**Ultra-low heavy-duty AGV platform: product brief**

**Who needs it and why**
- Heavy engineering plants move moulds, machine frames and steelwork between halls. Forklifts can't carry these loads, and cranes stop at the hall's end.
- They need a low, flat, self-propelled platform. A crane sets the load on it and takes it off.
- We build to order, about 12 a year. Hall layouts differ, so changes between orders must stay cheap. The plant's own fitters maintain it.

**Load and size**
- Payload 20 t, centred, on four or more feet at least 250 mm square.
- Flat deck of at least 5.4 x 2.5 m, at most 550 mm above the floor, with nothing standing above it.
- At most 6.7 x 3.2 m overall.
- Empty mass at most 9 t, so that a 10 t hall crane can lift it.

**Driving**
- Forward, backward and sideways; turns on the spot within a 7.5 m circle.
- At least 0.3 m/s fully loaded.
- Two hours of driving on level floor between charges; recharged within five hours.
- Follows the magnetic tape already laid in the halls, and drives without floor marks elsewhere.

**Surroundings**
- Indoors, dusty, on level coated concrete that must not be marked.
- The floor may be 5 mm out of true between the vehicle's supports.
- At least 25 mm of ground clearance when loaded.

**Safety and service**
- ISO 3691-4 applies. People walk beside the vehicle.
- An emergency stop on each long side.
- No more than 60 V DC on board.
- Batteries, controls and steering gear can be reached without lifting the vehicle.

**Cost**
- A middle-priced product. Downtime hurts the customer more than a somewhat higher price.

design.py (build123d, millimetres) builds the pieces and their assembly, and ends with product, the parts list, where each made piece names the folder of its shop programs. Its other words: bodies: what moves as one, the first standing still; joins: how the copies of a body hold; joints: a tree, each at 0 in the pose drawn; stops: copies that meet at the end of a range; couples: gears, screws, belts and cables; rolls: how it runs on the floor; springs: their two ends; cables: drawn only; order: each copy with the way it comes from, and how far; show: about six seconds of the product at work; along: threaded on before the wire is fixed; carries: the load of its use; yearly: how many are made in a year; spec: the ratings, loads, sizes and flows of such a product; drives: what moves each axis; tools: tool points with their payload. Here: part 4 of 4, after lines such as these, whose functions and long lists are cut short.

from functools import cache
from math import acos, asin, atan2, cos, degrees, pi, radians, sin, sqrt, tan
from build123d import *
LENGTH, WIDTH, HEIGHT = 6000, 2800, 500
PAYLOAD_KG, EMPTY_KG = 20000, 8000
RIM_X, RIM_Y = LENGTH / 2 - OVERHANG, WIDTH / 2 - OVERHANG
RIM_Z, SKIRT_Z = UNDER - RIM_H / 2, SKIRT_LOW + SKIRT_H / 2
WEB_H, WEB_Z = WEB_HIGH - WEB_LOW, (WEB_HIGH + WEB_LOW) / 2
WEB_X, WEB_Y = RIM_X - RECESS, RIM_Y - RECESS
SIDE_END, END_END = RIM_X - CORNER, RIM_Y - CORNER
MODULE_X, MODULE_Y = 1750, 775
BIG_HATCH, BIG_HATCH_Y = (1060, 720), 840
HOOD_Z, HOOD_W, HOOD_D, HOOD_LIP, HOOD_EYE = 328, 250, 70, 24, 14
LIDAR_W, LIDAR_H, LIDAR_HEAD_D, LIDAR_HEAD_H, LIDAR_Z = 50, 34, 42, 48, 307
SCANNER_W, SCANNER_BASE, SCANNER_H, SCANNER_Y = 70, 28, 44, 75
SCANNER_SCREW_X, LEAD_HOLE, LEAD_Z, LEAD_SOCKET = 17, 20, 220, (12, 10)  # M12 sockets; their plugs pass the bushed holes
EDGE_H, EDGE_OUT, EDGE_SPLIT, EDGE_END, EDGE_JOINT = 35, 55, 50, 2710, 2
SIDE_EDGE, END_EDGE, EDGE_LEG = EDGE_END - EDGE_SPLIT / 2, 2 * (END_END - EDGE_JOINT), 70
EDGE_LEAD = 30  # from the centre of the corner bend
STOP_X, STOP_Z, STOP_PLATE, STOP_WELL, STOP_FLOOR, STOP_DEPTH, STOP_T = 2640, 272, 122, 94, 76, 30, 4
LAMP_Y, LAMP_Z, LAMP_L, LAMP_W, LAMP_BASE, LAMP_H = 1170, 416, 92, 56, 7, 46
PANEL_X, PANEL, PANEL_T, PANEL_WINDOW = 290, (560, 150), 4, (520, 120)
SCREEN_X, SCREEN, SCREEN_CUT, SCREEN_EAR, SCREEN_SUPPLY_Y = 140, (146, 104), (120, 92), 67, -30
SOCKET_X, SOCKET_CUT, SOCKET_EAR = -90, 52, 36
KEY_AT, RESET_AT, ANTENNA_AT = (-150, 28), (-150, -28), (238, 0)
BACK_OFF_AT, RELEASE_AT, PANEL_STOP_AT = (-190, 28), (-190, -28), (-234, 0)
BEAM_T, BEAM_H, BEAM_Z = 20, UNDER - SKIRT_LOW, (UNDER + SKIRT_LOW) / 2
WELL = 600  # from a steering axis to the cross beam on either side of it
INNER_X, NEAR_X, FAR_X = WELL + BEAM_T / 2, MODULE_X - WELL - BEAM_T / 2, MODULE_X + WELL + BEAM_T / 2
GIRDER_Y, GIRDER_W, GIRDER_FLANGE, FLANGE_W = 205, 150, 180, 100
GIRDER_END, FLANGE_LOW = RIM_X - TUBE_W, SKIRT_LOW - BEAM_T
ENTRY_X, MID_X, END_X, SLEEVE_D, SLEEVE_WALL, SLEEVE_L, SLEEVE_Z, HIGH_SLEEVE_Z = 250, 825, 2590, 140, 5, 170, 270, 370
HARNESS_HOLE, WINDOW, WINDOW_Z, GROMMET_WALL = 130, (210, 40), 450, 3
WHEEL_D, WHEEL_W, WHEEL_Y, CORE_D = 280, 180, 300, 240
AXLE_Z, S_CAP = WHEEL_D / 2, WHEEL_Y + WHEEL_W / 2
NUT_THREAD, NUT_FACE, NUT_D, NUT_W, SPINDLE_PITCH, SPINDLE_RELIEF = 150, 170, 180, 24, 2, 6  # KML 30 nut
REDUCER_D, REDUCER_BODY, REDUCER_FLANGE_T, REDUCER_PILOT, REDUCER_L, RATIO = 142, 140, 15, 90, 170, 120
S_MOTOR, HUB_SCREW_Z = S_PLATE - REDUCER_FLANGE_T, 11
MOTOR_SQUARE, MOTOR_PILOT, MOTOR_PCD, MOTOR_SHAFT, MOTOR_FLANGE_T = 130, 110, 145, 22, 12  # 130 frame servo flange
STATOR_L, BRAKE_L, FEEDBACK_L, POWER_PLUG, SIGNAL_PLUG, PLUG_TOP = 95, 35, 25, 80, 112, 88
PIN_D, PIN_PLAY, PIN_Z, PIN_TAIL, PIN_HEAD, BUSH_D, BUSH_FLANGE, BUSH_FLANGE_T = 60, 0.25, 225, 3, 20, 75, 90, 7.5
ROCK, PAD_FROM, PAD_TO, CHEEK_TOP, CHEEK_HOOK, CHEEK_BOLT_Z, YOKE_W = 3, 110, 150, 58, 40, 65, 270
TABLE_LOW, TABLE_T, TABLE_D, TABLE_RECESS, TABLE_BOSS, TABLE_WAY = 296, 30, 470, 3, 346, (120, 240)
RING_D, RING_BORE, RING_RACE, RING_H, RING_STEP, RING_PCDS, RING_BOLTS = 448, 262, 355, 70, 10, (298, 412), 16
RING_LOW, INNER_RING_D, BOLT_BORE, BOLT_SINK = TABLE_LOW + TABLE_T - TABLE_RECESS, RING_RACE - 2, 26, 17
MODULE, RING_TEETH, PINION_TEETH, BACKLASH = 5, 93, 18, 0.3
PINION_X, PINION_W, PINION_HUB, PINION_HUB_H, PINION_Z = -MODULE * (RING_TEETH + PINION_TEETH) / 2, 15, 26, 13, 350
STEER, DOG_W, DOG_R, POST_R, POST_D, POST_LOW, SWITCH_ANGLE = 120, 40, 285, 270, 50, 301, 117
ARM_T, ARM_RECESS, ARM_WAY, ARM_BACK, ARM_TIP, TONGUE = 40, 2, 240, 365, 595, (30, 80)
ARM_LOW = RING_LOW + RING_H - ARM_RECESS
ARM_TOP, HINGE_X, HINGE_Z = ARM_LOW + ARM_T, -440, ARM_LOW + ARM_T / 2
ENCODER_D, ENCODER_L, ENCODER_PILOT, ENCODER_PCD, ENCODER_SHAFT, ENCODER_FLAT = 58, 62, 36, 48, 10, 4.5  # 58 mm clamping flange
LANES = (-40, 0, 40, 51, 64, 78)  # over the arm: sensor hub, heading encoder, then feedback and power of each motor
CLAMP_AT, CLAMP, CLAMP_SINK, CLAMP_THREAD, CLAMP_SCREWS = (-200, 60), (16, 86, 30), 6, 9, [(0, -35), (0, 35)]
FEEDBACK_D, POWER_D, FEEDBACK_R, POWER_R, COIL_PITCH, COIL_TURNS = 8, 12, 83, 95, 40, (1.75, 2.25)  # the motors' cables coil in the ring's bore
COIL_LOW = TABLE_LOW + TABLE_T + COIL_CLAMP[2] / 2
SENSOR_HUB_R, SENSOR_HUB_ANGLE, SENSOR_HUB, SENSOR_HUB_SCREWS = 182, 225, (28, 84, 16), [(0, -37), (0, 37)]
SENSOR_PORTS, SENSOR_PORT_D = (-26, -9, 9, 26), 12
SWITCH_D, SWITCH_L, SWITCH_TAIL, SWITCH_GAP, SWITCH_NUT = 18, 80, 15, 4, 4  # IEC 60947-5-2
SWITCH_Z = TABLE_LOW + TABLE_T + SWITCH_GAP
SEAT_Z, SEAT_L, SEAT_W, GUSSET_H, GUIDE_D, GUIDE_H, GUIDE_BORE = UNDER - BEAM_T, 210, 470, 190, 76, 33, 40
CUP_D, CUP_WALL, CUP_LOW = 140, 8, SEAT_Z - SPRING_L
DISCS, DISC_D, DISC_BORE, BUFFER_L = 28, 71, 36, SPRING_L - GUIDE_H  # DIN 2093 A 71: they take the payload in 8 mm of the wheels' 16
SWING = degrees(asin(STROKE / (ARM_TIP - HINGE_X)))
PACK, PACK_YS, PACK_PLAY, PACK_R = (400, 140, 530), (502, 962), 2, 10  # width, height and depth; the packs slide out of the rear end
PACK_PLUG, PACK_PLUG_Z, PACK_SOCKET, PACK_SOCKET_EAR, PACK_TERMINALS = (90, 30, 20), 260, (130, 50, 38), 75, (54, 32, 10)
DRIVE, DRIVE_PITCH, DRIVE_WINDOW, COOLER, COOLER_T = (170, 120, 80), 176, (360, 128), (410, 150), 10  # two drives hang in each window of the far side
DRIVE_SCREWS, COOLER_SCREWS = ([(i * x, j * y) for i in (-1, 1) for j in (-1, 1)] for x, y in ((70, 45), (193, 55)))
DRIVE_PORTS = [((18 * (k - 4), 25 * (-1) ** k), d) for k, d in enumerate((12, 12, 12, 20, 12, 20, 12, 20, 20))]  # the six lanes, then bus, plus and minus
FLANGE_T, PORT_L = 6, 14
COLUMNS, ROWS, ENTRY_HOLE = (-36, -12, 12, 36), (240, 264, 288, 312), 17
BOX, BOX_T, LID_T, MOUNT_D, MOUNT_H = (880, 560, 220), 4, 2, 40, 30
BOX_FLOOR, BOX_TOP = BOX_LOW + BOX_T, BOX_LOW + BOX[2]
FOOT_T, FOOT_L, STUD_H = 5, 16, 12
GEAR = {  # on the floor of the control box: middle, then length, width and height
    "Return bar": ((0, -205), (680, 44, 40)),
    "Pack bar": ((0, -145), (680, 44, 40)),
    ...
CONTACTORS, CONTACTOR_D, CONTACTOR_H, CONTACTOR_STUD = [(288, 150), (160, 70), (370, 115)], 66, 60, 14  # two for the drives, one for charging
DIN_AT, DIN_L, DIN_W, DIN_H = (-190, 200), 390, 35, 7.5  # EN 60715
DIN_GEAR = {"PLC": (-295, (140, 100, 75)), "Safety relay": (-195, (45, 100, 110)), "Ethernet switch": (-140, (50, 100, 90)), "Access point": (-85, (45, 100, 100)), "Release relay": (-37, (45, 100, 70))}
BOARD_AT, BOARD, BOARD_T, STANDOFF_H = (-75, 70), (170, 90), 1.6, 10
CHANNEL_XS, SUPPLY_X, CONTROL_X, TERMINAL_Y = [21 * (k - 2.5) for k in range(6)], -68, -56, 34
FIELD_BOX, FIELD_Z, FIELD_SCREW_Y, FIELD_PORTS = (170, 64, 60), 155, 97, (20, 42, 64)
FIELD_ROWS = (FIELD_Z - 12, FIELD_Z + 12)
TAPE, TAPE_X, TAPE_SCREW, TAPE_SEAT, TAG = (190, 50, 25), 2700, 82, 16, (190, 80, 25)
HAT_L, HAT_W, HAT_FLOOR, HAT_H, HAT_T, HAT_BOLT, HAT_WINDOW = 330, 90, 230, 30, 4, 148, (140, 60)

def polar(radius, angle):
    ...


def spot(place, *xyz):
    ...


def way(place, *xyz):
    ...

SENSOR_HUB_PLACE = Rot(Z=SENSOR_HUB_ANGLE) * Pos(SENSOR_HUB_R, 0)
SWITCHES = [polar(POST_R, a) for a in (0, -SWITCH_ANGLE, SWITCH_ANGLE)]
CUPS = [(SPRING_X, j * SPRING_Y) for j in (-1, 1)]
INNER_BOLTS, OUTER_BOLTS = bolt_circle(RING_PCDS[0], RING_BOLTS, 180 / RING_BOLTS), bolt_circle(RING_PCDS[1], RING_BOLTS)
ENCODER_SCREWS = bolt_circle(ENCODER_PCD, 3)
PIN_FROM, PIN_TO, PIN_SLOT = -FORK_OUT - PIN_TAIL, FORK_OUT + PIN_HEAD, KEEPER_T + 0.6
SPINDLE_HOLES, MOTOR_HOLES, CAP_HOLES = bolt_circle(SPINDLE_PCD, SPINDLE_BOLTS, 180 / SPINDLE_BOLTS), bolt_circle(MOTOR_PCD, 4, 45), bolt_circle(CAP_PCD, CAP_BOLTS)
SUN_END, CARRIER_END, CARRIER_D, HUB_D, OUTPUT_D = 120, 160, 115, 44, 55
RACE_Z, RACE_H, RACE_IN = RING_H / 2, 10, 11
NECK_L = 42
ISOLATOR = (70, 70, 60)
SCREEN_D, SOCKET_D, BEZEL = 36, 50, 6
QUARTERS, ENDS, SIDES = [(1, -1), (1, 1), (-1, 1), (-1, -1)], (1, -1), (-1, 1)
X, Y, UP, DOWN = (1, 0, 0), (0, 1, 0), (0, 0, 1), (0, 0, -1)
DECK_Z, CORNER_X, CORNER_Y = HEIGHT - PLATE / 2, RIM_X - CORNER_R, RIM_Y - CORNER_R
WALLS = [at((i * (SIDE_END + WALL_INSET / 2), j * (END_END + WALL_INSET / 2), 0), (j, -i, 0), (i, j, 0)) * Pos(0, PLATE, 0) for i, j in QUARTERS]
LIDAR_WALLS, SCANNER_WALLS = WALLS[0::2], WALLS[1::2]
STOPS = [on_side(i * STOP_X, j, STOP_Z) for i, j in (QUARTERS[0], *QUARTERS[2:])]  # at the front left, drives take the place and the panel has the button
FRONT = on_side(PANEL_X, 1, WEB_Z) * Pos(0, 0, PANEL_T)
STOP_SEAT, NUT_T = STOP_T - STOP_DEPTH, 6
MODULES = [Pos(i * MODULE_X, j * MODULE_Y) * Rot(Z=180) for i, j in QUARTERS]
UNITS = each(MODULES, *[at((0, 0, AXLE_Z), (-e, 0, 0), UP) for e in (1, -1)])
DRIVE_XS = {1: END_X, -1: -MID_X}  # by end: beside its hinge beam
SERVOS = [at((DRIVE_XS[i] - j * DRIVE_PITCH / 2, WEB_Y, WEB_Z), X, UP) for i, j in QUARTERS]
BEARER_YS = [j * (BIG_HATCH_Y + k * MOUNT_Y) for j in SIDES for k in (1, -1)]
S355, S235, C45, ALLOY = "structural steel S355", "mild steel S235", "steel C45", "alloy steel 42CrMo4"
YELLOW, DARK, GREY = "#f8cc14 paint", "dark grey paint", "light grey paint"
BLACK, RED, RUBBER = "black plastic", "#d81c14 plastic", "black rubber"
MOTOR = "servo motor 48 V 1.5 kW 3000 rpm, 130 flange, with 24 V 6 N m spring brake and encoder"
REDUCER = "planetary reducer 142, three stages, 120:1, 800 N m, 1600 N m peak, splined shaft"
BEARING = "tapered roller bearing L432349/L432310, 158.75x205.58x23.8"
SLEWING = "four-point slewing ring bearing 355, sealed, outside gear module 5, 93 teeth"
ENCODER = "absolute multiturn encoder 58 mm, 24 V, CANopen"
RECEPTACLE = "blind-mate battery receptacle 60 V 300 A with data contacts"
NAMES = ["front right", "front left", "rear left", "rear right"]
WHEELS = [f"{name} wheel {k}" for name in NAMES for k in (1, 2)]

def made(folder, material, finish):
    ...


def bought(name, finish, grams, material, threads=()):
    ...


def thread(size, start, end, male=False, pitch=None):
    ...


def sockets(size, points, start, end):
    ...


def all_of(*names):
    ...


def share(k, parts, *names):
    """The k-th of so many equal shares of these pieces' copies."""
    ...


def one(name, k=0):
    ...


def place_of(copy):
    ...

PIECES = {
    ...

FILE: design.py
    "Keeper": made("keeper", S235, "zinc steel"),
    "Keeper screw": {"bought": "ISO4762 M8x25"},
    "Bush": bought("flanged oil-free bronze bush 60x75x40, flange 90x7.5", "bronze", 620, "bronze"),
    "Arm": made("arm", S355, DARK),
    "Arm rib": made("arm_rib", S355, DARK),
    "Knuckle": made("knuckle", S355, DARK),
    "Spring cup": made("spring_cup", S355, DARK),
    "Cup floor": made("cup_floor", S355, DARK),
    "Spring": made("spring", "spring steel", "blue paint"),
    "Buffer": bought(f"disc springs DIN 2093 A 71, 71x36x4, a stack of {DISCS} in series, 20.5 kN", "blackened steel", 2600, "spring steel"),
    "Stack pin": made("stack_pin", "hardened shaft steel", "steel"),
    "Stack pin screw": {"bought": "ISO4762 M12x30"},
    "Stop post": made("stop_post", S355, DARK),
    "Proximity switch": bought("inductive proximity switch M18x1, 8 mm, 24 V, with moulded-on lead and M12 plug", "nickel", 90, "brass", [thread(SWITCH_D, (0, 0, 0), (0, 0, SWITCH_L), True, 1)]),
    "Switch nut": bought("lock nut M18x1 for proximity switches", "nickel", 8, "brass", [thread(SWITCH_D, (0, 0, 0), (0, 0, SWITCH_NUT), pitch=1)]),
    "Sensor hub": bought("IP67 sensor distributor, four M12 sockets, 24 V", BLACK, 70, "PA6"),
    "Sensor hub screw": {"bought": "ISO4762 M4x25"},
    "Coil clamp": bought("split clamp for a 12 and an 8 mm cable", BLACK, 15, "PA6"),
    "Coil clamp screw": {"bought": "ISO4762 M5x25"},
    "Cable clamp": bought("split clamp for two 12 and two 8 mm cables", BLACK, 60, "PA6"),
    "Clamp screw": {"bought": "ISO4762 M5x30"},
    "Encoder plate": made("encoder_plate", S235, "zinc steel"),
    "Encoder plate screw": {"bought": "ISO4762 M6x16"},
    "Heading encoder": bought(ENCODER, "aluminium", 300, "aluminium", sockets(4, ENCODER_SCREWS, 0, 8)),
    "Encoder shaft": bought(ENCODER, "steel", 50, "stainless steel"),
    "Encoder screw": {"bought": "ISO4762 M4x12"},
    "Pinion": made("pinion", C45, "blackened steel"),
    "Pinion screw": {"bought": "ISO4026 M4x8"},
    "Slewing inner ring": bought(SLEWING, "steel", 19000, "steel", sockets(16, INNER_BOLTS, RING_H, RING_H - 32)),
    "Slewing outer ring": bought(SLEWING, "steel", 30000, "steel"),
    "Inner ring bolt": {"bought": "ISO4762 M16x45"},
    "Outer ring bolt": {"bought": "ISO4762 M16x65"},
    "Turntable": made("turntable", S355, DARK),
    "Yoke lug": made("yoke_lug", S355, DARK),
    "Cheek": made("cheek", S355, DARK),
    "Drive plate": made("drive_plate", S355, DARK),
    "Drive plate bolt": {"bought": "ISO4762 M16x50"},
    "Spindle": made("spindle", ALLOY, "blackened steel"),
    "Spindle bolt": {"bought": "ISO4762 M10x55"},
    "Reducer housing": bought(REDUCER, "#c8321e paint", 12000, "steel", sockets(8, MOTOR_HOLES, 0, REDUCER_FLANGE_T)),
    "Reducer input": bought(REDUCER, "steel", 700, "steel", [thread(5, (-HUB_D / 2, 0, HUB_SCREW_Z), (-MOTOR_SHAFT / 2, 0, HUB_SCREW_Z))]),
    "Hub screw": {"bought": "ISO4026 M5x10"},
    "Reducer output": bought(REDUCER, "steel", 4300, "steel"),
    "Motor stator": bought(MOTOR, "black paint", 4600, "aluminium"),
    "Motor rotor": bought(MOTOR, "steel", 2000, "steel"),
    "Motor brake": bought(MOTOR, "steel", 1500, "steel"),
    "Motor encoder": bought(MOTOR, "#c8321e paint", 250, "aluminium"),
    "Motor screw": {"bought": "ISO4762 M8x25"},
    "Wheel core": made("wheel_core", C45, DARK),
    "Tread": made("tread", "rubber PU", "#a8502a plastic"),
    "Bearing cup": bought(BEARING, "steel", 600, "steel"),
    "Bearing cone": bought(BEARING, "steel", 1300, "steel"),
    "Hub seal": bought("radial shaft seal DIN 3760 180x210x15", RUBBER, 200, "rubber NBR"),
    "Tab washer": bought("tab washer MBL 30", "steel", 80, "steel"),
    "Lock nut": bought("bearing lock nut KML 30, M150x2", "steel", 1250, "steel", [thread(NUT_THREAD, (0, 0, 0), (0, 0, NUT_W), pitch=SPINDLE_PITCH)]),
    "Hub cap": made("hub_cap", ALLOY, "blackened steel"),
    "Cap ring": {"bought": "ORING 200x3.5"},
    "End cover": bought("end cover seal VK 62x7", RUBBER, 25, "rubber NBR"),
    "Cap screw": {"bought": "ISO4762 M8x30"},
    "Cooling plate": made("cooling_plate", "aluminium 5052-H32", "aluminium"),
    "Cooling plate screw": {"bought": "ISO4762 M6x20"},
    "Servo drive": bought("two-axis servo drive 48 V, 2 x 40 A, 2 x 80 A peak, 24 V logic supply, CANopen, safe stop 1, IP65", "black paint", 2400, "aluminium", sockets(5, DRIVE_SCREWS, 0, 12)),
    "Drive screw": {"bought": "ISO7380 M5x20"},
    "Pack tray": made("pack_tray", S235, YELLOW),
    "Pack socket": bought(RECEPTACLE, BLACK, 410, "PA6"),
    "Pack contact": bought(RECEPTACLE, "copper", 18, "copper"),
    "Pack socket screw": {"bought": "ISO4762 M6x20"},
    "Battery pack": bought("LiFePO4 rack battery pack 51.2 V 125 Ah with BMS protection, thermistors, 150 A fuse and blind-mate plug", "black paint", 56000, "steel"),
    "Pack screw": {"bought": "ISO4762 M6x12"},
    "Field box": bought("IP67 field box 24 V with safety inputs, lamp outputs and Ethernet switch", BLACK, 700, "PA6"),
    "Field box screw": {"bought": "ISO4762 M6x20"},
    "Sensor bracket": made("sensor_bracket", "stainless steel 304", "stainless steel"),
    "Bracket screw": {"bought": "ISO4762 M8x20"},
    "Tape sensor": bought("magnetic tape sensor, 16 points, reads at 20 to 60 mm, 24 V, CAN", BLACK, 300, "ABS"),
    "Tag reader": bought("RFID tag reader, reads at up to 80 mm, 24 V, CAN", BLACK, 400, "ABS"),
    "Sensor screw": {"bought": "ISO4762 M5x20"},
    "Rubber mount": bought("anti-vibration mount 40x30, M8 stud and socket", RUBBER, 70, "rubber NR", [thread(8, (0, 0, 0), (0, 0, -18), True), thread(8, (0, 0, MOUNT_H), (0, 0, MOUNT_H - 12))]),
    "Mount screw": {"bought": "ISO4762 M8x12"},
    "Control box": made("control_box", S235, GREY),
    "Box end": made("box_end", S235, GREY),
    "Box rim": made("box_rim", S235, GREY),
    "Lid gasket": made("lid_gasket", "foam", RUBBER),
    "Box lid": made("box_lid", S235, GREY),
    "Lid screw": {"bought": "ISO4762 M4x10"},
    "Entry plate": bought("IP65 cable entry plate with 16 gripping grommets, shut until pierced", BLACK, 130, "PA6"),
    "Entry screw": {"bought": "ISO4762 M4x16"},
    "Return bar": bought("covered bus bar 600 A, 14 terminals, negative", BLACK, 2200, "PA6"),
    "Pack bar": bought("covered bus bar 600 A, 14 terminals, positive", RED, 2200, "PA6"),
    "Fuse bar": bought("fused distribution bar 600 A with four 125 A fuses", RED, 2400, "PA6"),
    "Terminal strip": bought("plug-in terminal strip 24 V 10 A, 14 sockets, each with a 3 A fuse in its supply", "grey plastic", 900, "PA6"),
    "Navigation computer": bought("fanless navigation controller 24 V 20 W", "black paint", 1200, "aluminium"),
    "Converter": bought("DC-DC converter 48 V to 24 V 15 A with input fuse", "aluminium", 1100, "aluminium"),
    "Precharge unit": bought("precharge relay 24 V with 22 ohm resistor", "aluminium", 200, "aluminium"),
    "Main fuse": bought("bolt-down fuse 80 V 350 A in a covered holder", BLACK, 180, "PA6"),
    "Charge fuse": bought("bolt-down fuse 80 V 150 A in a covered holder", BLACK, 180, "PA6"),
    "Control fuse": bought("blade fuse 80 V 15 A in a covered holder", BLACK, 30, "PA6"),
    "Contactor": bought("DC contactor 60 V 500 A with mirror contact, coil 24 V 4 W", BLACK, 450, "PA6"),
    "Gear screw": {"bought": "ISO4762 M4x10"},
    "DIN rail": bought(f"DIN rail 35x7.5, {DIN_L} long", "zinc steel", 135, "steel"),
    "Rail screw": {"bought": "ISO7380 M4x6"},
    "PLC": bought("PLC 24 V 12 W with CANopen and Ethernet", "dark grey plastic", 500, "PC"),
    "Safety relay": bought("configurable two-channel safety relay 24 V 8 A with timed outputs and speed monitor", "yellow plastic", 350, "PC"),
    "Ethernet switch": bought("Ethernet switch, 8 ports, 24 V 4 W", "grey plastic", 300, "PC"),
    "Access point": bought("wireless access point 24 V 6 W", "white plastic", 350, "PC"),
    "Release relay": bought("relay module 24 V with eight changeover contacts of 3 A", "grey plastic", 200, "PC"),
    "Standoff": bought("hexagon spacer M3x10, stud and socket", "brass", 2, "brass", [thread(3, (0, 0, 0), (0, 0, -6), True), thread(3, (0, 0, STANDOFF_H), (0, 0, STANDOFF_H - 7))]),
    "Output board": made("output_board", "FR4", "green plastic"),
    "Board screw": {"bought": "ISO7380 M3x6"},
}

# Bodies and joints: frame, arm, turntable, carrier, wheel; the pinion and the rotors follow.
BODIES, JOINTS, STOP_PAIRS, COUPLES, DRIVES, SPRINGS = {"frame": [one("Deck plate")]}, [], [], [], [], []
# At a wheel: 4.8 N m x 120 x 0.9, twice that at the drive's peak current, and degrees a second at 22 m/min.
WHEEL_RATED, WHEEL_PEAK, WHEEL_SPEED = 515, 1030, 150
for q, (name, module) in enumerate(zip(NAMES, MODULES)):
    arm, table, carrier, pinion = (f"{name} {link}" for link in ("arm", "turntable", "carrier", "pinion"))
    BODIES[arm] = share(q, 4, "Arm", "Arm rib", "Knuckle", "Spring cup", "Cup floor", "Stack pin", "Stack pin screw", "Stop post", "Proximity switch", "Switch nut", "Sensor hub", "Sensor hub screw", "Cable clamp", "Clamp screw", "Encoder plate", "Encoder plate screw", "Heading encoder", "Encoder screw", "Slewing inner ring", "Inner ring bolt") + share(q, 8, "Bush")
    BODIES[pinion] = share(q, 4, "Pinion", "Encoder shaft", "Pinion screw")
    BODIES[table] = share(q, 4, "Turntable", "Yoke lug", "Slewing outer ring", "Outer ring bolt", "Coil clamp", "Coil clamp screw") + share(q + 4, 8, "Bush")
    BODIES[carrier] = share(q, 4, "Cheek", "Drive plate", "Drive plate bolt", "Spindle", "Spindle bolt", "Reducer housing", "Motor stator", "Motor brake", "Motor encoder", "Motor screw", "Bearing cone", "Tab washer", "Lock nut") + share(q + 4, 8, "Pivot pin", "Keeper", "Keeper screw")
    JOINTS += [
        {"name": f"{name} suspension", "type": "hinge", "on": "frame", "moves": arm, "at": spot(module, HINGE_X, 0, HINGE_Z), "axis": way(module, 0, -1, 0), "range": [-SWING, SWING]},
        {"name": f"{name} steering", "type": "hinge", "on": arm, "moves": table, "at": spot(module, 0, 0, RING_LOW + RACE_Z), "axis": UP, "range": [-STEER, STEER]},
        {"name": pinion, "type": "hinge", "on": arm, "moves": pinion, "at": spot(module, PINION_X, 0, ARM_LOW), "axis": UP},
        {"name": f"{name} rocker", "type": "hinge", "on": table, "moves": carrier, "at": spot(module, 0, 0, PIN_Z), "axis": way(module, *X), "range": [-ROCK, ROCK]},
    ]
    STOP_PAIRS += [
        {"joint": f"{name} suspension", "at": SWING, "between": [one("Arm", q), one("Spring seat", q)]},
        {"joint": f"{name} suspension", "at": -SWING, "between": [one("Arm", q), one("Limiter", q)]},
        *[{"joint": f"{name} steering", "at": e * STEER, "between": [one("Turntable", q), post]} for e, post in zip(SIDES, share(q, 4, "Stop post"))],
        *[{"joint": f"{name} rocker", "at": e * ROCK, "between": [one("Cheek", 2 * q), one("Turntable", q)]} for e in SIDES],
    ]
    COUPLES.append({"follows": pinion, "drive": f"{name} steering", "ratio": -RING_TEETH / PINION_TEETH, "between": [one("Pinion", q), one("Slewing outer ring", q)]})
    for kind, seat in (("Spring", SEAT_Z), ("Buffer", SEAT_Z - GUIDE_H)):
        SPRINGS += [{"copy": spring, "from": ["frame", spot(module, x, y, seat)], "to": [arm, spot(module, x, y, CUP_LOW)]} for spring, (x, y) in zip(share(q, 4, kind), CUPS)]
for w, (wheel, unit) in enumerate(zip(WHEELS, UNITS)):
    carrier, rotor = f"{NAMES[w // 2]} carrier", wheel.replace("wheel", "rotor")
    BODIES[wheel] = share(w, 8, "Wheel core", "Tread", "Bearing cup", "Hub seal", "Hub cap", "Cap ring", "End cover", "Cap screw", "Reducer output")
    BODIES[rotor] = share(w, 8, "Motor rotor", "Reducer input", "Hub screw")
    JOINTS += [
        {"name": wheel, "type": "hinge", "on": carrier, "moves": wheel, "at": spot(unit, 0, 0, WHEEL_Y), "axis": Y},
        {"name": rotor, "type": "hinge", "on": carrier, "moves": rotor, "at": spot(unit, 0, 0, S_MOTOR), "axis": Y},
    ]
    COUPLES.append({"follows": rotor, "drive": wheel, "ratio": RATIO, "between": share(w, 8, "Reducer input", "Reducer output"), "unit": True})
    DRIVES.append({"joint": wheel, "by": share(w, 8, "Motor stator", "Motor rotor"), "rated": WHEEL_RATED, "peak": WHEEL_PEAK, "speed": WHEEL_SPEED, "brake": True})

# Joins. Welds are MAG fillet or butt welds, and the butt welds are ground flush. Each pair of bored lugs is welded on a setting bar.
# The beads that show along the skirt and at the corners are drawn; those under the deck's edge are left undrawn
# Screws are of class 8.8 or better, and those in tapped holes go in with threadlocker, which is not listed as a join
DECK_COPIES = [one("Deck plate", 0), *all_of("Deck plate with hatch"), one("Deck plate", 1)]
WEB_COPIES = [one("Side web with stop", 0), *all_of("Side web with panel", "Side web with drives"), one("Side web with stop", 1)]
END_COPIES = all_of("End web", "Rear web")
WALL_COPIES = [one("Scanner wall" if q % 2 else "Lidar wall", q // 2) for q in range(4)]
JOINS = []


def join(how, piece, others):
    JOINS.extend([piece, other, how] for other in others)


for q, (i, j) in enumerate(QUARTERS):
    end, side = ENDS.index(i), SIDES.index(j)
    beams = inner, hinge, spring = share(end, 2, "Inner beam", "Hinge beam", "Spring beam")
    near, far = (spring, hinge) if i > 0 else (hinge, spring)
    webs, rims, skirts = share(q, 4, "Girder web"), [one("Side rim", side), one("End rim", end)], [one("Side skirt", side), one("End skirt", end)]
    long_ribs, middle_ribs, short_ribs = share(q, 5, "Long rib"), share(q, 4, "Middle rib"), share(q, 4, "Short rib")
    for k, web in enumerate(webs):
        join("weld", web, [*beams, one("Girder flange", side), *share(q, 4, "Sleeve"), END_COPIES[end], *([share(3 - q, 4, "Girder web")[k]] if q < 2 else [])])
    for beam, flange in zip((inner, near, far), share(q, 4, "Beam flange")):
        join("weld", flange, [beam, one("Girder flange", side)])
    join("weld", one("Beam flange", 3 * q), share(side, 2, "Bearer"))
    join("weld", inner, middle_ribs + (share(4, 5, "Long rib") if j < 0 else all_of("Hatch beam", "Control ledge")))
    join("weld", hinge, share(q, 4, "Hinge lug") + long_ribs)
    join("weld", spring, share(q, 4, "Spring seat", "Seat gusset") + long_ribs)
    join("weld", near, [one("Lifting block", q), *middle_ribs])
    join("weld", far, short_ribs)
    join("weld", one("Spring seat", q), share(q, 4, "Spring guide", "Seat gusset"))
    join("weld", WEB_COPIES[q], [*beams, rims[0], skirts[0], one("Lifting block", q), *([WEB_COPIES[3 - q]] if q < 2 else [])])
    join("weld", one("Rim corner", q), [*rims, one("Corner shelf", q + 4)])
    join("weld", one("Skirt corner", q), [*skirts, one("Corner shelf", q)])
    join("weld", WALL_COPIES[q], [one("Corner shelf", q), one("Corner shelf", q + 4), one("Scanner roof" if q % 2 else "Hood plate", q // 2)])
    join("weld", DECK_COPIES[q], [DECK_COPIES[q - 1], *beams, *webs, *rims, *long_ribs, *middle_ribs, *short_ribs, *share(q, 4, "Module ledge", "Hinge lug", "Spring seat", "Rim corner"), *(all_of("Control ledge") if j > 0 else [])])
    join("weld", one("Corner weld", q), [WALL_COPIES[q], WEB_COPIES[q]])
    join("weld", one("Corner weld", q + 4), [WALL_COPIES[q], END_COPIES[end]])
    join("weld", one("Pack tray", q), [one("Spring beam", 1), one("Rear web")])
    join("weld", one("Arm", q), share(q, 4, "Arm rib", "Knuckle", "Spring cup", "Stop post"))
    join("weld", one("Turntable", q), share(q, 4, "Yoke lug"))
for k in range(2):
    join("weld", END_COPIES[k], share(k, 2, "End rim", "End skirt"))
    join("weld", one("Box end", k), all_of("Control box", "Box rim"))
    join("weld", one("Hood plate", k), [one("Hood lip", k)])
    join("weld", one("Lidar floor", k), [one("Lidar band", k)])
    join("weld", one("Scanner floor", k), [one("Scanner band", k)])
for bead in all_of("Stitch weld"):
    x, y, _ = place_of(bead).position
    i, j = (1 if v > 0 else -1 for v in (x, y))
    join("weld", bead, [WEB_COPIES[QUARTERS.index((i, j))], one("Side skirt", SIDES.index(j))] if abs(x) < SIDE_END else [END_COPIES[ENDS.index(i)], one("End skirt", ENDS.index(i))])
join("weld", one("Control hatch"), all_of("Hatch rib"))
join("weld", one("Control ledge"), all_of("Hatch beam"))
join("weld", one("Control box"), all_of("Box rim"))
join("snap", one("DIN rail"), all_of(*DIN_GEAR))
for how, first, second in (
    ("weld", all_of("Spring cup"), all_of("Cup floor")),
    ("press", all_of("Bush"), all_of("Knuckle", "Yoke lug")),
    ("overmould", all_of("Tread"), all_of("Wheel core")),
    ("press", all_of("Bearing cup"), [core for core in all_of("Wheel core") for _ in range(2)]),
    ("press", all_of("Hub seal"), all_of("Wheel core")),
    ("press", all_of("End cover"), all_of("Hub cap")),
    ("press", all_of("Lead bush"), [one("End rim", q // 2) for q in range(4)] + all_of("Skirt corner") + WALL_COPIES),
    ("snap", all_of("Side edge", "End edge"), all_of("Side edge rail", "End edge rail")),
    ("snap", all_of("Harness grommet", "Window grommet"), all_of("Inner beam", "Hinge beam", "Spring beam") + [one("Hinge beam", q // 2) for q in range(4)]),
):
    JOINS += [[a, b, how] for a, b in zip(first, second)]


# Order of assembly
def put(copies, direction=UP, travel=100):
    return {"put": copies, "from": direction, "travel": travel}


def fit(copies, travel, sense=1):
    """Copies that come in along their own z."""
    return put(copies, way(place_of(copies[0]), 0, 0, sense), travel)


def singly(copies, travel, sense=1):
    return [fit([copy], travel, sense) for copy in copies]


def from_underneath(copies, travel):
    """Lifted in from the open underside, then pushed home along their own z."""
    out = way(place_of(copies[0]), 0, 0, travel)
    return {"put": copies, "path": [out, [*out[:2], -350]]}


def group(name, steps, direction=UP, travel=100):
    """Built on the bench, then fitted as one."""
    return [{"group": name, "steps": steps}, put([f"@{name}"], direction, travel)]


def frame_steps():
    steps = [put(all_of("Inner beam", "Hinge beam", "Spring beam"))]
    steps += [put(share(end, 2, "Girder web"), UP, 400) for end in range(2)]
    steps += [fit(share(q, 4, "Sleeve"), 200) for q in range(4)]
    steps += [put(all_of(name), DOWN, 50) for name in ("Girder flange", "Beam flange", "Bearer")]
    steps += [put(all_of("Hinge lug", "Spring seat", "Lifting block", "Long rib", "Middle rib", "Short rib", "Hatch beam"), UP, 300), put(all_of("Seat gusset"), UP, 200), put(all_of("Spring guide"), DOWN, 400)]
    steps += [put([WEB_COPIES[q]], (0, j, 0), 50) for q, (i, j) in enumerate(QUARTERS)]
    steps.append(put(all_of("Pack tray"), (-1, 0, 0), 600))
    for k, (i, j) in enumerate(zip(ENDS, SIDES)):
        steps += [put(share(k, 2, "Side rim", "Side skirt"), (0, j, 0)), put([END_COPIES[k]], (i, 0, 0)), put(share(k, 2, "End rim", "End skirt"), (i, 0, 0))]
        steps += [put(beads, out, 50) for out in ((0, j, 0), (i, 0, 0)) if (beads := [bead for bead in all_of("Stitch weld") if way(place_of(bead), *Y) == list(out)])]
    for q, wall in enumerate(WALLS):
        out = way(wall, *Y)
        steps += [put([one("Corner shelf", q), one("Corner shelf", q + 4)], out, 200), put(share(q, 4, "Rim corner", "Skirt corner"), out, 200), put([WALL_COPIES[q]], out, 200), put([one("Corner weld", q), one("Corner weld", q + 4)], out, 200)]
        steps += [put([one("Scanner roof", q // 2)], out, 200)] if q % 2 else group(f"hood {q // 2 + 1}", [put([one("Hood plate", q // 2)]), put([one("Hood lip", q // 2)], out)], out, 200)
    return steps + group("deck", [*[put([plate]) for plate in DECK_COPIES], put(all_of("Module ledge", "Control ledge"), DOWN)])


def wheel_unit_steps(w):
    out, inward = way(UNITS[w], *UP), way(UNITS[w], *DOWN)
    mine = lambda *names: share(w, 8, *names)
    bearings = [share(2 * w + k, 16, "Bearing cup", "Bearing cone") for k in range(2)]
    wheel = [put(mine("Wheel core")), {"put": mine("Tread"), "in_place": "poured"}, put(bearings[0], inward), put(mine("Hub seal"), inward), put(bearings[1], out)]
    return [
        put(mine("Drive plate")),
        put(mine("Spindle"), out, 50),
        put(mine("Reducer housing", "Reducer input", "Reducer output"), inward, 240),
        put(mine("Spindle bolt"), inward, 70),
        put(mine("Motor stator", "Motor rotor", "Motor brake", "Motor encoder"), inward, 70),
        put(mine("Motor screw"), inward, 180),
        fit(mine("Hub screw"), 90),
        *group(WHEELS[w], wheel, out, 200),
        put(mine("Tab washer"), out, 50),
        put(mine("Lock nut"), out, 50),  # set to a light preload; the tab is bent in afterwards
        *group(f"{WHEELS[w]} cap", [put(mine("Hub cap")), put(mine("Cap ring"), inward, 60), put(mine("End cover"), out, 20)], out, 70),
        put(mine("Cap screw"), out, 50),
    ]


def pin_steps(p):
    return [fit([one("Pivot pin", p)], PIN_TO - PIN_FROM), put([one("Keeper", p)], DOWN, 20), fit(share(p, 8, "Keeper screw"), 40)]


def module_steps(q):
    name, mine = NAMES[q], lambda *names: share(q, 4, *names)
    steps = [put(mine("Cheek"))]
    for w in (2 * q, 2 * q + 1):
        steps += [*group(f"{WHEELS[w]} unit", wheel_unit_steps(w), way(UNITS[w], *UP), 220), fit(share(w, 8, "Drive plate bolt"), 260)]
    yoke = [put(mine("Turntable")), put(mine("Yoke lug"), DOWN), *singly(share(q + 4, 8, "Bush"), 60), put(mine("Coil clamp")), put(mine("Coil clamp screw"))]
    arm = [
        put(mine("Arm")),
        put(mine("Knuckle"), way(MODULES[q], -1, 0, 0), 120),
        put(mine("Arm rib", "Spring cup", "Stop post"), DOWN),
        put(mine("Cup floor"), DOWN),
        *singly(share(q, 8, "Bush"), 60),
        put(mine("Stack pin"), UP, 200),
        put(mine("Stack pin screw"), DOWN),
        put(mine("Encoder plate"), DOWN, 150),
        put(mine("Encoder plate screw"), DOWN, 150),
        put(mine("Heading encoder", "Encoder shaft")),
        put(mine("Encoder screw"), DOWN, 150),
        put(mine("Pinion"), DOWN, 150),
        fit(mine("Pinion screw"), 20),
        put(mine("Proximity switch"), DOWN, 150),
        put(mine("Switch nut"), DOWN, 150),
    ]
    steps += [*group(f"{name} yoke", yoke, UP, 150), *pin_steps(q + 4), put(mine("Slewing inner ring", "Slewing outer ring")), put(mine("Outer ring bolt"))]
    steps += [*group(f"{name} top plate", arm, UP, 200), put(mine("Inner ring bolt")), put(mine("Cable clamp", "Sensor hub", "Buffer"), UP, 200), put(mine("Clamp screw", "Sensor hub screw", "Spring"), UP, 220)]
    return [*group(f"{name} module", steps, DOWN, 450), *pin_steps(q), put(mine("Limiter"), DOWN, 400), from_underneath(mine("Limiter bolt"), 60)]


def electric_steps():
    steps = singly(all_of("Harness grommet"), 40) + singly(all_of("Window grommet"), 40, -1)
    for k in range(2):
        steps += group(f"drives {k + 1}", [put([one("Cooling plate", k)]), fit(share(k, 2, "Servo drive"), 40), fit(share(k, 2, "Drive screw"), 40)], Y, 170)
    steps += [fit(all_of("Cooling plate screw"), 60), fit(all_of("Pack socket", "Pack contact"), 620), fit(all_of("Pack socket screw"), 620)]
    for k in range(2):
        steps += [put([one("Field box", k)], DOWN, 220), fit(share(k, 2, "Field box screw"), 90)]
    for k, sensor in enumerate(all_of("Tape sensor", "Tag reader")):
        steps += group(f"floor sensor {k + 1}", [put([one("Sensor bracket", k)]), put([sensor]), put(share(k, 5, "Sensor screw"))], DOWN)
    steps.append(put(all_of("Bracket screw"), DOWN))
    box = [put(all_of("Control box")), *[put([end], (i, 0, 0)) for end, i in zip(all_of("Box end"), ENDS)], put(all_of("Box rim"))]
    box += [put(all_of(*GEAR, "Contactor", "DIN rail", "Standoff"), UP, 250), put(all_of("Gear screw", "Rail screw", "Output board"), UP, 250), put(all_of("Board screw", *DIN_GEAR), UP, 250)]
    for k in range(3):
        box += [fit([one("Entry plate", k)], 50), fit(share(k, 3, "Entry screw"), 50)]
    steps += [put(all_of("Rubber mount"), UP, 450), *group("control box", box, UP, 400), put(all_of("Mount screw"), UP, 400), *[put(all_of(name), UP, 200) for name in ("Lid gasket", "Box lid", "Lid screw")]]
    panel = [put(all_of("Operator panel")), fit(all_of("Key switch", "Reset button", "Antenna", "Back-off button", "Release socket", "Touch screen", "Charging socket"), 80), fit(share(3, 4, "Stop switch", "Stop head"), 80)]
    panel += [fit(all_of("Ring nut")[3:], 60), fit(all_of("Isolator"), 40, -1), fit(all_of("Isolator knob", "Bezel screw"), 40)]
    return steps + [*group("operator panel", panel, Y, 150), fit(all_of("Panel screw"), 60)]


def fitting_steps():
    steps = [from_underneath([bush], 150) for bush in all_of("Lead bush")]
    for k in range(2):
        mine, clear = (lambda *names: share(k, 2, *names)), LEAD_SOCKET[1] + 1
        steps += [{"put": mine("Lidar body", "Lidar head"), "path": [way(LIDAR_WALLS[k], 0, y, z) for y, z in ((clear, 0), (0, -HOOD_LIP), (200, 0))]}, fit(mine("Lidar screw"), 40)]
        steps += group(f"lidar guard {k + 1}", [put(mine("Lidar floor")), put(mine("Lidar band"))], way(LIDAR_WALLS[k], *Y), 200)
        steps += group(f"scanner {k + 1}", [put(mine("Scanner floor")), put(mine("Scanner band")), put(mine("Scanner base", "Scanner head")), put(mine("Scanner screw"), DOWN)], way(SCANNER_WALLS[k], *Y), 200)
    for k in range(3):
        steps += group(f"stop {k + 1}", [put([one("Stop housing", k)]), fit(share(k, 4, "Stop switch", "Stop head"), 100), fit([one("Ring nut", k)], 60)], way(STOPS[k], *UP), 150)
        steps.append(fit(share(k, 3, "Stop screw"), 60))
    for q in range(4):
        steps += [fit(share(q, 4, "Guard screw"), 40), fit(share(q, 4, "Hoist swivel", "Hoist link"), 100), *[fit(share(q, 4, name), 60) for name in ("Lamp base", "Lamp screw", "Lamp lens")]]
    for k, (rail, edge) in enumerate(zip(all_of("Side edge rail", "End edge rail"), all_of("Side edge", "End edge"))):
        out = way(place_of(rail), *Y)
        steps += [put([rail], out), put(all_of("Edge screw")[4 * k : 4 * k + 4], out), put([edge], out)]
    steps += [put([edge], way(wall, *Y), 150) for edge, wall in zip(all_of("Corner edge"), WALLS)] + singly(all_of("Edge screw")[24:], 90)
    steps += [fit(all_of("Battery pack"), 620), fit(all_of("Pack screw"), 60), *group("control hatch", [put(all_of("Control hatch")), put(all_of("Hatch rib"), DOWN)], UP, 150)]
    return steps + [put(all_of("Module hatch")), put(all_of("Hatch screw", "Hatch plug"))]


ORDER = frame_steps() + [step for q in range(4) for step in module_steps(q)] + electric_steps() + fitting_steps()


# Cables. Each is drawn up to its socket or terminal, without its plug or lug and its ties
def mark(body, point, direction):
    return [body, [round(v, 1) for v in point], [round(v, 3) for v in direction]]


def run(body, corners, d):
    """Points and directions along straight runs between bends of 3.2 diameters' radius."""
    points = [Vector(*p) for p in corners]
    ways = [(b - a).normalized() for a, b in zip(points, points[1:])]
    marks = [(points[0], ways[0])]
    for p, before, after in zip(points[1:], ways, ways[1:]):
        reach = 3.2 * d * tan(radians(before.get_angle(after)) / 2)
        marks += [(p - before * reach, before), (p + after * reach, after)]
    return [mark(body, *m) for m in [*marks, (points[-1], ways[-1])]]


def cable(d, colour, marks):
    return {"d": d, "finish": f"{colour} rubber", "through": marks}


def fixed(d, colour, *corners):
    return cable(d, colour, run("frame", corners, d))


def jumper(d, colour, start, end, z):
    return fixed(d, colour, start, (*start[:2], z), (*end[:2], z), end)


def in_box(x, y, z):
    return x, BIG_HATCH_Y + y, z


def stud(bar, x):
    return in_box(x, GEAR[bar][0][1], BOX_FLOOR + GEAR[bar][1][2] + STUD_H)


def on_top(name, dx=0, dy=0):
    """A terminal on the top of a unit in the control box."""
    (x, y), z = (GEAR[name][0], GEAR[name][1][2]) if name in GEAR else ((DIN_GEAR[name][0], DIN_AT[1]), DIN_H + DIN_GEAR[name][1][2])
    return in_box(x + dx, y + dy, BOX_FLOOR + z)


def pole(k, i):
    return in_box(CONTACTORS[k][0] + i * CONTACTOR_STUD, CONTACTORS[k][1], BOX_FLOOR + CONTACTOR_H + STUD_H)


def coil(k, j):
    return in_box(CONTACTORS[k][0], CONTACTORS[k][1] + j * 24, BOX_FLOOR + CONTACTOR_H)


def terminal(x, j):
    return in_box(BOARD_AT[0] + x, BOARD_AT[1] + j * TERMINAL_Y, BOX_FLOOR + STANDOFF_H + BOARD_T)


BIGHT_YS, BIGHT_Z, FAN_YS, SLEEVE_MOUTH = (1170, 1050), 125, (340, 900), 100
MODULE_LEVEL, SLEEVE_PITCH = HIGH_SLEEVE_Z + 2, 14


def bight(q, k):
    """From a socket of a servo drive down into a loop, which lets the cooling plate come 200 out of its window."""
    x, y, z = spot(SERVOS[q], *DRIVE_PORTS[k][0], DRIVE[2] + PORT_L)
    return [(x, y, z), (x, BIGHT_YS[0], z), (x, BIGHT_YS[0], BIGHT_Z), (x, BIGHT_YS[1], BIGHT_Z)]


def to_window(q, k):
    """Lane k from the servo drive to the hinge beam's window; on its way to the near side it passes both girders."""
    (i, j), corners = QUARTERS[q], bight(q, k)
    x, end = corners[0][0], spot(MODULES[q], 15 - WELL, LANES[k], WINDOW_Z)
    if j > 0:
        corners.append((x, MODULE_Y + 90, WINDOW_Z))
    else:
        corners.append((x, FAN_YS[1], MODULE_LEVEL))
        x = DRIVE_XS[i] + SLEEVE_PITCH * (k - 3.5)
        corners += [(x, FAN_YS[0], MODULE_LEVEL), (x, 145 - MODULE_Y, MODULE_LEVEL), (x, 80 - MODULE_Y, WINDOW_Z)]
    return [*corners, (x, end[1], WINDOW_Z), end]


def helix(q, radius, turns):
    """Clockwise and down through the ring's bore. The first half goes with the arm and the last with the turntable; steering winds it a third of a turn."""
    marks, steps = [], round(8 * turns)
    for n in range(steps):
        if abs(n - steps / 2) >= 2:
            angle, body = 90 - 45 * n, f"{NAMES[q]} {'arm' if n < steps / 2 else 'turntable'}"
            along = Vector(*polar(2 * pi * radius, angle - 90), -COIL_PITCH).normalized()
            marks.append(mark(body, spot(MODULES[q], *polar(radius, angle), COIL_LOW + COIL_PITCH * (steps - n) / 8), way(MODULES[q], *along)))
    return marks


def module_cables(q):
    """From the servo drive over the arm; the motors' cables coil down to the turntable, and drop from there into their plugs."""
    on = lambda link, d, *corners: run(f"{NAMES[q]} {link}", [spot(MODULES[q], *p) for p in corners], d)
    start = lambda k, d, *corners: run("frame", to_window(q, k), d) + on("arm", d, (-ARM_BACK - 5, LANES[k], WINDOW_Z), *corners)
    port = lambda k, out=0: spot(SENSOR_HUB_PLACE, SENSOR_PORT_D / 2 + out, SENSOR_PORTS[k], ARM_TOP + SENSOR_HUB[2] + PORT_L / 2)
    tail = lambda k: [(*SWITCHES[k], SWITCH_Z + SWITCH_L + SWITCH_TAIL), (*SWITCHES[k], ARM_TOP + 12)]
    low, plug_z = ARM_TOP + 3, AXLE_Z + PLUG_TOP
    cables = [
        cable(6, "grey", start(0, 6, (-250, LANES[0], WINDOW_Z), port(0, 45), port(0))),
        cable(6, "purple", start(1, 6, (PINION_X - ENCODER_D / 2 - PORT_L, 0, WINDOW_Z))),
        cable(4, "grey", on("arm", 4, *tail(0), (130, -115, low), (0, -180, low), (-90, -215, low), port(3, 35), port(3))),
        cable(4, "grey", on("arm", 4, *tail(1), port(2, 45), port(2))),
        cable(4, "grey", on("arm", 4, *tail(2), (-228, 120, low), (-228, -130, low), port(1, 60), port(1))),
    ]
    for n, (e, turns) in enumerate(zip((-1, 1), COIL_TURNS)):
        for k, d, colour, radius, plug in ((2 + 2 * n, FEEDBACK_D, "green", FEEDBACK_R, SIGNAL_PLUG), (3 + 2 * n, POWER_D, "orange", POWER_R, POWER_PLUG)):
            s = -e * (S_MOTOR - plug)
            drop = on("turntable", d, (e * radius, 0, COIL_LOW), (e * radius, s, COIL_LOW), (0, s, COIL_LOW), (0, s, TABLE_LOW - 5))
            cables.append(cable(d, colour, start(k, d, (CLAMP_AT[0] + 65, LANES[k], WINDOW_Z)) + helix(q, radius, turns) + drop + on("carrier", d, (0, s, plug_z + 15), (0, s, plug_z))))
    return cables


def along_girders(bar, i, lane, row, x, j, level):
    """From a bar in the control box, between the girders to x, and up into the sleeve of the girder on side j."""
    start = stud(bar, i * (ENTRY_X + lane))
    return [start, (*start[:2], ROWS[row]), (start[0], lane, ROWS[row]), (x, lane, ROWS[row]), (x, j * SLEEVE_MOUTH, level)]


def drive_lane(q):
    return COLUMNS[3 if q % 2 else 2]


def supply_cables(q):
    """Bus, plus and minus for a servo drive."""
    i, lane, cables = QUARTERS[q][0], drive_lane(q), []
    for n, (d, colour, bar) in enumerate(((8, "purple", "Terminal strip"), (12, "red", "Fuse bar"), (12, "black", "Return bar"))):
        x, level, loop = DRIVE_XS[i] + i * SLEEVE_PITCH * (n - 3 * (q % 2)), MODULE_LEVEL - 18 - SLEEVE_PITCH * n, bight(q, len(LANES) + n)
        cables.append(fixed(d, colour, *along_girders(bar, i, lane, 2 - n, x, 1, level), (x, FAN_YS[0], level), (loop[0][0], FAN_YS[1], level), *reversed(loop)))
    return cables


def pack_cables(j):
    """Minus, plus and data to the inner pack of one side, and on to the outer one."""
    x, z, cables = -FAR_X - BEAM_T / 2 - PACK_SOCKET[2] / 2, PACK_PLUG_Z + PACK_SOCKET[1] / 2 + PORT_L, []
    for n, (d, link, colour, bar) in enumerate(((16, 12, "black", "Return bar"), (16, 12, "red", "Pack bar"), (8, 8, "purple", "Terminal strip"))):
        column, level, post = 22 * (n - 1) - END_X, HIGH_SLEEVE_Z + 18 * (n - 1), PACK_TERMINALS[n]
        y = j * (PACK_YS[0] - post)
        cables.append(fixed(d, colour, *along_girders(bar, -1, COLUMNS[1 if j > 0 else 0], n, column, j, level), (column, j * 305, level), (x, j * 350, level), (x, y, level), (x, y, z)))
        cables.append(jumper(link, colour, (x, j * (PACK_YS[0] + post), z), (x, j * (PACK_YS[1] - post), z), level))
    return cables

def corner_cables(q):
    """From the field box through the girder, and above packs and drives to the corner."""
    (i, j), lidar = QUARTERS[q], q % 2 == 0
    corner = lambda *corners: [(i * x, j * y, z) for x, y, z in corners]
    port, lead_x = FAR_X + BEAM_T / 2 + FIELD_BOX[2] + PORT_L, CORNER_X - EDGE_LEAD

    def leave(k, row, lane):
        (y, z), x, level = (FIELD_PORTS[k], FIELD_ROWS[row]), END_X + 52 - 12 * row, HIGH_SLEEVE_Z + 32 - SLEEVE_PITCH * k
        return [(port, y, z), (x, y, z), (x, y, level), (x, FAN_YS[0], level), (lane, 500, level)]

    z, over = LIDAR_Z if lidar else LEAD_Z, HIGH_SLEEVE_Z + 32
    cables = [
        fixed(7, "green", *corner(*leave(0, 1, 2800), (2800, 1200, over), (2800, 1200, z)), spot(WALLS[q], 0, (0 if lidar else SCANNER_Y - SCANNER_W / 2) - LEAD_SOCKET[1], z)),
        fixed(5, "grey", *corner(*leave(1, 0, 2815), (2815, LAMP_Y, LAMP_Z), (RIM_X - 12, LAMP_Y, LAMP_Z))),
        fixed(4, "black", *corner(*leave(0, 0, lead_x), (lead_x, 1195, over), (lead_x, 1195, SKIRT_Z), (lead_x, RIM_Y, SKIRT_Z))),
        fixed(3, "black", *corner((EDGE_END, RIM_Y + 12, SKIRT_Z + 4), (EDGE_END + 30, RIM_Y + 12, SKIRT_Z + 4), (EDGE_END + 55, RIM_Y + 6, SKIRT_Z + 10), (CORNER_X - EDGE_LEG - 20, RIM_Y + 12, SKIRT_Z + 4), (CORNER_X - EDGE_LEG, RIM_Y + 12, SKIRT_Z + 4))),
        jumper(3, "black", *corner(*[(RIM_X + 12, END_END + e * 20, SKIRT_Z - EDGE_H / 2) for e in SIDES]), SKIRT_Z - EDGE_H / 2 - 12),
    ]
    if q != 1:  # the side's stop button
        level = over - SLEEVE_PITCH
        cables.append(fixed(6, "yellow", *corner(*leave(1, 1, 2780), (2780, 1000, level), (STOP_X, 1200, level), (STOP_X, 1200, STOP_Z), (STOP_X, WEB_Y + STOP_SEAT - NECK_L, STOP_Z))))
    return cables


def trunk_cables():
    """To the field boxes and the floor sensors."""
    cables, z, sensor_z, face = [], ROWS[3], FLANGE_LOW - HAT_H + HAT_T + TAPE[2] / 2, FAR_X + BEAM_T / 2
    for i, bearer, size in ((1, BEARER_YS[0], TAPE), (-1, BEARER_YS[1], TAG)):
        start, lane = stud("Terminal strip", i * 140), i * COLUMNS[1]
        x = i * (ENTRY_X + lane)
        cables.append(fixed(11, "grey", start, (*start[:2], z), (x, start[1] - 140, z), (x, lane, z), (i * (face + 45), lane, z), (i * (face + 45), lane, FIELD_Z + FIELD_BOX[1] / 2)))
        start, x, y = stud("Terminal strip", i * 70), i * (ENTRY_X + COLUMNS[0]), bearer + FLANGE_W
        cables.append(fixed(6, "purple", start, (*start[:2], z), (x, start[1] - 200, z), (x, -380, z), (0, y, 180), (0, y, sensor_z), (0, bearer + size[1] / 2, sensor_z)))
        x = i * (TAPE_X - 130)
        cables.append(fixed(6, "purple", (i * (face + FIELD_BOX[2] + PORT_L), 0, FIELD_ROWS[0]), (x, 0, FIELD_ROWS[0]), (x, 0, sensor_z), (i * (TAPE_X - TAPE[1] / 2), 0, sensor_z)))
    start, x, y = stud("Terminal strip", 0), PANEL_X + COLUMNS[0], BEARER_YS[2] + 130
    return cables + [fixed(6, "purple", start, (*start[:2], z), in_box(x, 150, z), (x, y, z), (x, y, 150), (0, y, 150), (0, y, sensor_z), (0, BEARER_YS[2] + TAPE[1] / 2, sensor_z))]


def box_cables():
    """The operator panel's leads, and the wiring within the control box."""
    columns, wall = [PANEL_X + x for x in COLUMNS], BIG_HATCH_Y + BOX[1] / 2

    def to_panel(d, colour, start, column, row, device, depth, y=245):
        x, z, end = columns[column], ROWS[row], spot(FRONT, *device, -depth)
        inside = [] if start[0] == x else [in_box(x, y, z)]
        outside = [] if (end[0], end[2]) == (x, z) else [(x, wall + 45, z), (end[0], end[1] - 35, end[2])]
        return fixed(d, colour, start, (*start[:2], z), *inside, *outside, end)

    main = lambda row: (-COLUMNS[2], ROWS[row] - WEB_Z)
    feed, screen, low = stud("Terminal strip", ENTRY_X + COLUMNS[1]), spot(FRONT, SCREEN_X, SCREEN_SUPPLY_Y, -SCREEN_D), ROWS[0] + 8  # the screen's 24 V passes under the contactors' link
    cables = [
        jumper(16, "red", stud("Pack bar", 0), on_top("Main fuse", -30), ROWS[2]),
        to_panel(16, "red", on_top("Main fuse", 30), 2, 2, main(2), PANEL_T + ISOLATOR[2], 120),
        to_panel(16, "red", pole(0, 1), 2, 1, main(1), PANEL_T + ISOLATOR[2]),
        jumper(16, "red", pole(0, -1), pole(1, 1), ROWS[1]),
        jumper(16, "red", pole(1, -1), stud("Fuse bar", 70), ROWS[1]),
        jumper(12, "red", stud("Pack bar", 140), on_top("Charge fuse", -30), ROWS[3]),
        jumper(12, "red", on_top("Charge fuse", 30), pole(2, 1), ROWS[1]),
        to_panel(12, "red", pole(2, -1), 3, 1, (SOCKET_X, 12), SOCKET_D, 210),
        to_panel(12, "black", stud("Return bar", columns[3]), 3, 0, (SOCKET_X, -12), SOCKET_D),
        to_panel(4, "yellow", on_top("Safety relay", 10, 5), 3, 2, (SOCKET_X - 16, 0), SOCKET_D),
        to_panel(5, "yellow", on_top("Safety relay", 10, 20), 3, 3, PANEL_STOP_AT, NECK_L),
        to_panel(5, "yellow", on_top("Safety relay", 10, 35), 2, 3, BACK_OFF_AT, NECK_L),
        to_panel(5, "grey", on_top("PLC", 55, 42), 1, 3, KEY_AT, NECK_L),
        to_panel(5, "grey", stud("Terminal strip", columns[3]), 1, 0, RESET_AT, NECK_L),
        to_panel(6, "blue", on_top("Release relay", 10, 40), 2, 0, RELEASE_AT, NECK_L),
        to_panel(4, "black", on_top("Access point", 0, 35), 0, 1, ANTENNA_AT, NECK_L),
        to_panel(7, "green", on_top("Ethernet switch", 0, 20), 0, 2, (SCREEN_X, 0), SCREEN_D),
        fixed(5, "blue", feed, (*feed[:2], low), in_box(feed[0], 170, low), in_box(columns[1], 245, ROWS[1]), (columns[1], wall + 95, ROWS[1]), (screen[0], screen[1] - 35, screen[2]), screen),
        jumper(5, "red", pole(0, 1), on_top("Control fuse", 8), 232),
        jumper(5, "red", on_top("Control fuse", -8), on_top("Converter", 65, 0), 205),
        jumper(5, "black", stud("Return bar", -70), on_top("Converter", 45, -35), 225),
        jumper(3, "red", on_top("Control fuse", -8), on_top("Precharge unit", 15, 10), 222),
        jumper(3, "red", pole(1, -1), on_top("Precharge unit", 15, -10), 228),
        *[jumper(4, "blue", terminal(CHANNEL_XS[4 + k], 1), coil(k, 1), 215 + 6 * k) for k in range(2)],
        *[jumper(4, "yellow", coil(k, -1), on_top("Safety relay", -12, 12 * k - 12), 322 + 5 * k) for k in range(3)],
        jumper(4, "blue", on_top("PLC", 35, 20), coil(2, 1), 337),
        jumper(4, "blue", on_top("PLC", 35, 5), on_top("Precharge unit", -20, -15), 317),
        jumper(6, "blue", on_top("Safety relay", 0, -35), terminal(SUPPLY_X, 1), 275),
        jumper(7, "grey", on_top("PLC", 55, -35), terminal(CONTROL_X, -1), 285),
        jumper(7, "purple", on_top("PLC", 20, -35), stud("Terminal strip", -140), 250),
        jumper(7, "yellow", on_top("Safety relay", 0, -20), stud("Terminal strip", -140), 295),
        jumper(6, "green", on_top("Ethernet switch", 0, -40), stud("Terminal strip", 140), 335),
        jumper(6, "green", on_top("Ethernet switch", -16, -40), stud("Terminal strip", -140), 335),
        jumper(6, "blue", on_top("Converter", -20, -35), stud("Terminal strip", 140), 245),
    ]
    for q, (i, j) in enumerate(QUARTERS):
        cables.append(jumper(4, "blue", terminal(CHANNEL_XS[q], 1), on_top("Release relay", 10 * q - 15, -42), 246 + 5 * q))
        cables.append(jumper(4, "blue", on_top("Release relay", 10 * q - 15, -20), stud("Terminal strip", i * (ENTRY_X + drive_lane(q))), 268 + 5 * q))
    cables += [jumper(5, "blue", on_top("Converter", -70 + 10 * k, 0), on_top(name, 0, 0), 266 + 6 * k) for k, name in enumerate(("Access point", "Ethernet switch", "Safety relay", "PLC", "Navigation computer"))]
    return cables + [jumper(6, "green", on_top("Ethernet switch", 15, y), on_top(name, dx, y), z) for name, dx, y, z in (("Access point", 10, -25, 264), ("PLC", 0, -12, 300), ("Navigation computer", 40, -30, 306))]


def heading(angles):
    return {f"{name} steering": angle for name, angle in zip(NAMES, angles)}


def bump(under=None):
    return {f"{name} {joint}": angle * (name == under) for name in NAMES for joint, angle in (("suspension", 1.5), ("rocker", 1.5))}


SPIN = degrees(atan2(MODULE_X, MODULE_Y))
product = {
    "name": "Ultra-low heavy-duty AGV platform, 20 t",
    "yearly": 12,
    "pieces": PIECES,
    "bodies": BODIES,
    "joins": JOINS,
    "joints": JOINTS,
    "stops": STOP_PAIRS,
    "couples": COUPLES,
    "springs": SPRINGS,
    "drives": DRIVES,
    "rolls": {"along": X, "wheels": [list(pair) for pair in zip(WHEELS, all_of("Tread"))]},
    "tools": [{"on": DECK_COPIES[0], "at": [0, 0, HEIGHT], "payload_kg": PAYLOAD_KG}],
    "carries": [{"on": DECK_COPIES, "newtons": PAYLOAD_KG * 9.81}],
    # Rails
    #   51.2 V, 290 A running and 580 A peak: four packs (each with BMS and 150 A fuse; 35 mm2 links, 70 mm2 from each pair) - pack bar -
    #     main fuse 350 A - isolator - two contactors in series (70 mm2) - fuse bar, 125 A each - four servo drives (35 mm2) - return bar.
    #     Charging, 120 A: socket - third contactor - charge fuse 150 A - pack bar, and the return bar. At most 58.4 V, and no mains on board.
    #     The 15 A control fuse, behind the isolator, feeds the converter and the precharge unit, which bridges the drives' contactors.
    #   24 V, 15 A: converter - PLC, safety relay, computer, Ethernet switch, access point, and by the terminal strip, 3 A fuse each, the drives' logic,
    #     the field boxes, the floor sensors and the screen.
    #   24 V safe, 6 A: safety relay - output board. Its channels 1 to 4 lift each module's two brakes (1.2 A), by the release relay;
    #     5 and 6 close one contactor each. The PLC commands them, and works the precharge relay and the charging contactor itself.
    # Devices
    #   Each motor (36 A, 72 A peak): its channel of the module's servo drive, by the orange cable (4 x 6 mm2). Its encoder and brake: the green cable.
    #   Heading encoder (purple), and zero and limit switches by the sensor hub (grey): the drive's inputs.
    #   Each drive's purple cable brings its 24 V, CAN, safe stop and the brake line; each pair of packs' takes their BMS data.
    #   Lidars and scanners (green), lamps (grey), safety edges (black), the three side stop buttons (yellow) and the end tape sensors (purple):
    #     the field box of their end, and its grey trunk to the terminal strip, from where each trunk has its own lead to the Ethernet switch.
    #   Side tape sensors and tag reader: the terminal strip.
    #   Screen: Ethernet switch (green) and terminal strip (blue, 24 V). Key switch: PLC. Antenna: access point.
    #   The panel's stop and back-off buttons, the socket's pilot and the contactors' mirror contacts: safety relay. Reset button: terminal strip.
    # Stops
    #   A scanner's field: the drives slow, then ramp to rest and stay powered; the vehicle goes on when the field is clear.
    #   A stop button or an edge: the drives brake at peak torque; at rest, or after 0.3 s, the safety relay takes away torque and cuts the safe
    #     24 V, so that brakes and contactors drop, within 30 ms against the board's suppressors. It resets only if both contactors have opened.
    #   While the key is on and the back-off button is held, edges and scanners are muted at a monitored 3 m/min; the stop buttons never are.
    #   The pilot of a charging plug keeps torque off. The charging contactor closes only with it, and the pilot parts before the power pins.
    #   For towing, 24 V from outside at the release socket throws the release relay over and lifts all brakes, with the vehicle dead.
    "cables": [c for q in range(4) for c in module_cables(q) + supply_cables(q) + corner_cables(q)] + [c for j in SIDES for c in pack_cables(j)] + trunk_cables() + box_cables(),
    "order": ORDER,
    "show": [
        {"move": {"roll": 1000}, "seconds": 2},
        {"move": heading([90] * 4), "seconds": 1.2},
        {"move": heading([-i * j * SPIN for i, j in QUARTERS]), "seconds": 1.6},
        {"move": heading([0] * 4), "seconds": 0.8},
        *[{"move": {"roll": 800 - 200 * k, **bump(name)}, "seconds": 0.4, "steady": True} for k, name in enumerate([*NAMES, None])],
    ],
    "spec": {"size": [2 * (RIM_X + EDGE_OUT), 2 * (RIM_Y + EDGE_OUT), HEIGHT], "grams": EMPTY_KG * 1000, "volts": 51.2, "watts": 12000, "run_hours": 2},
}
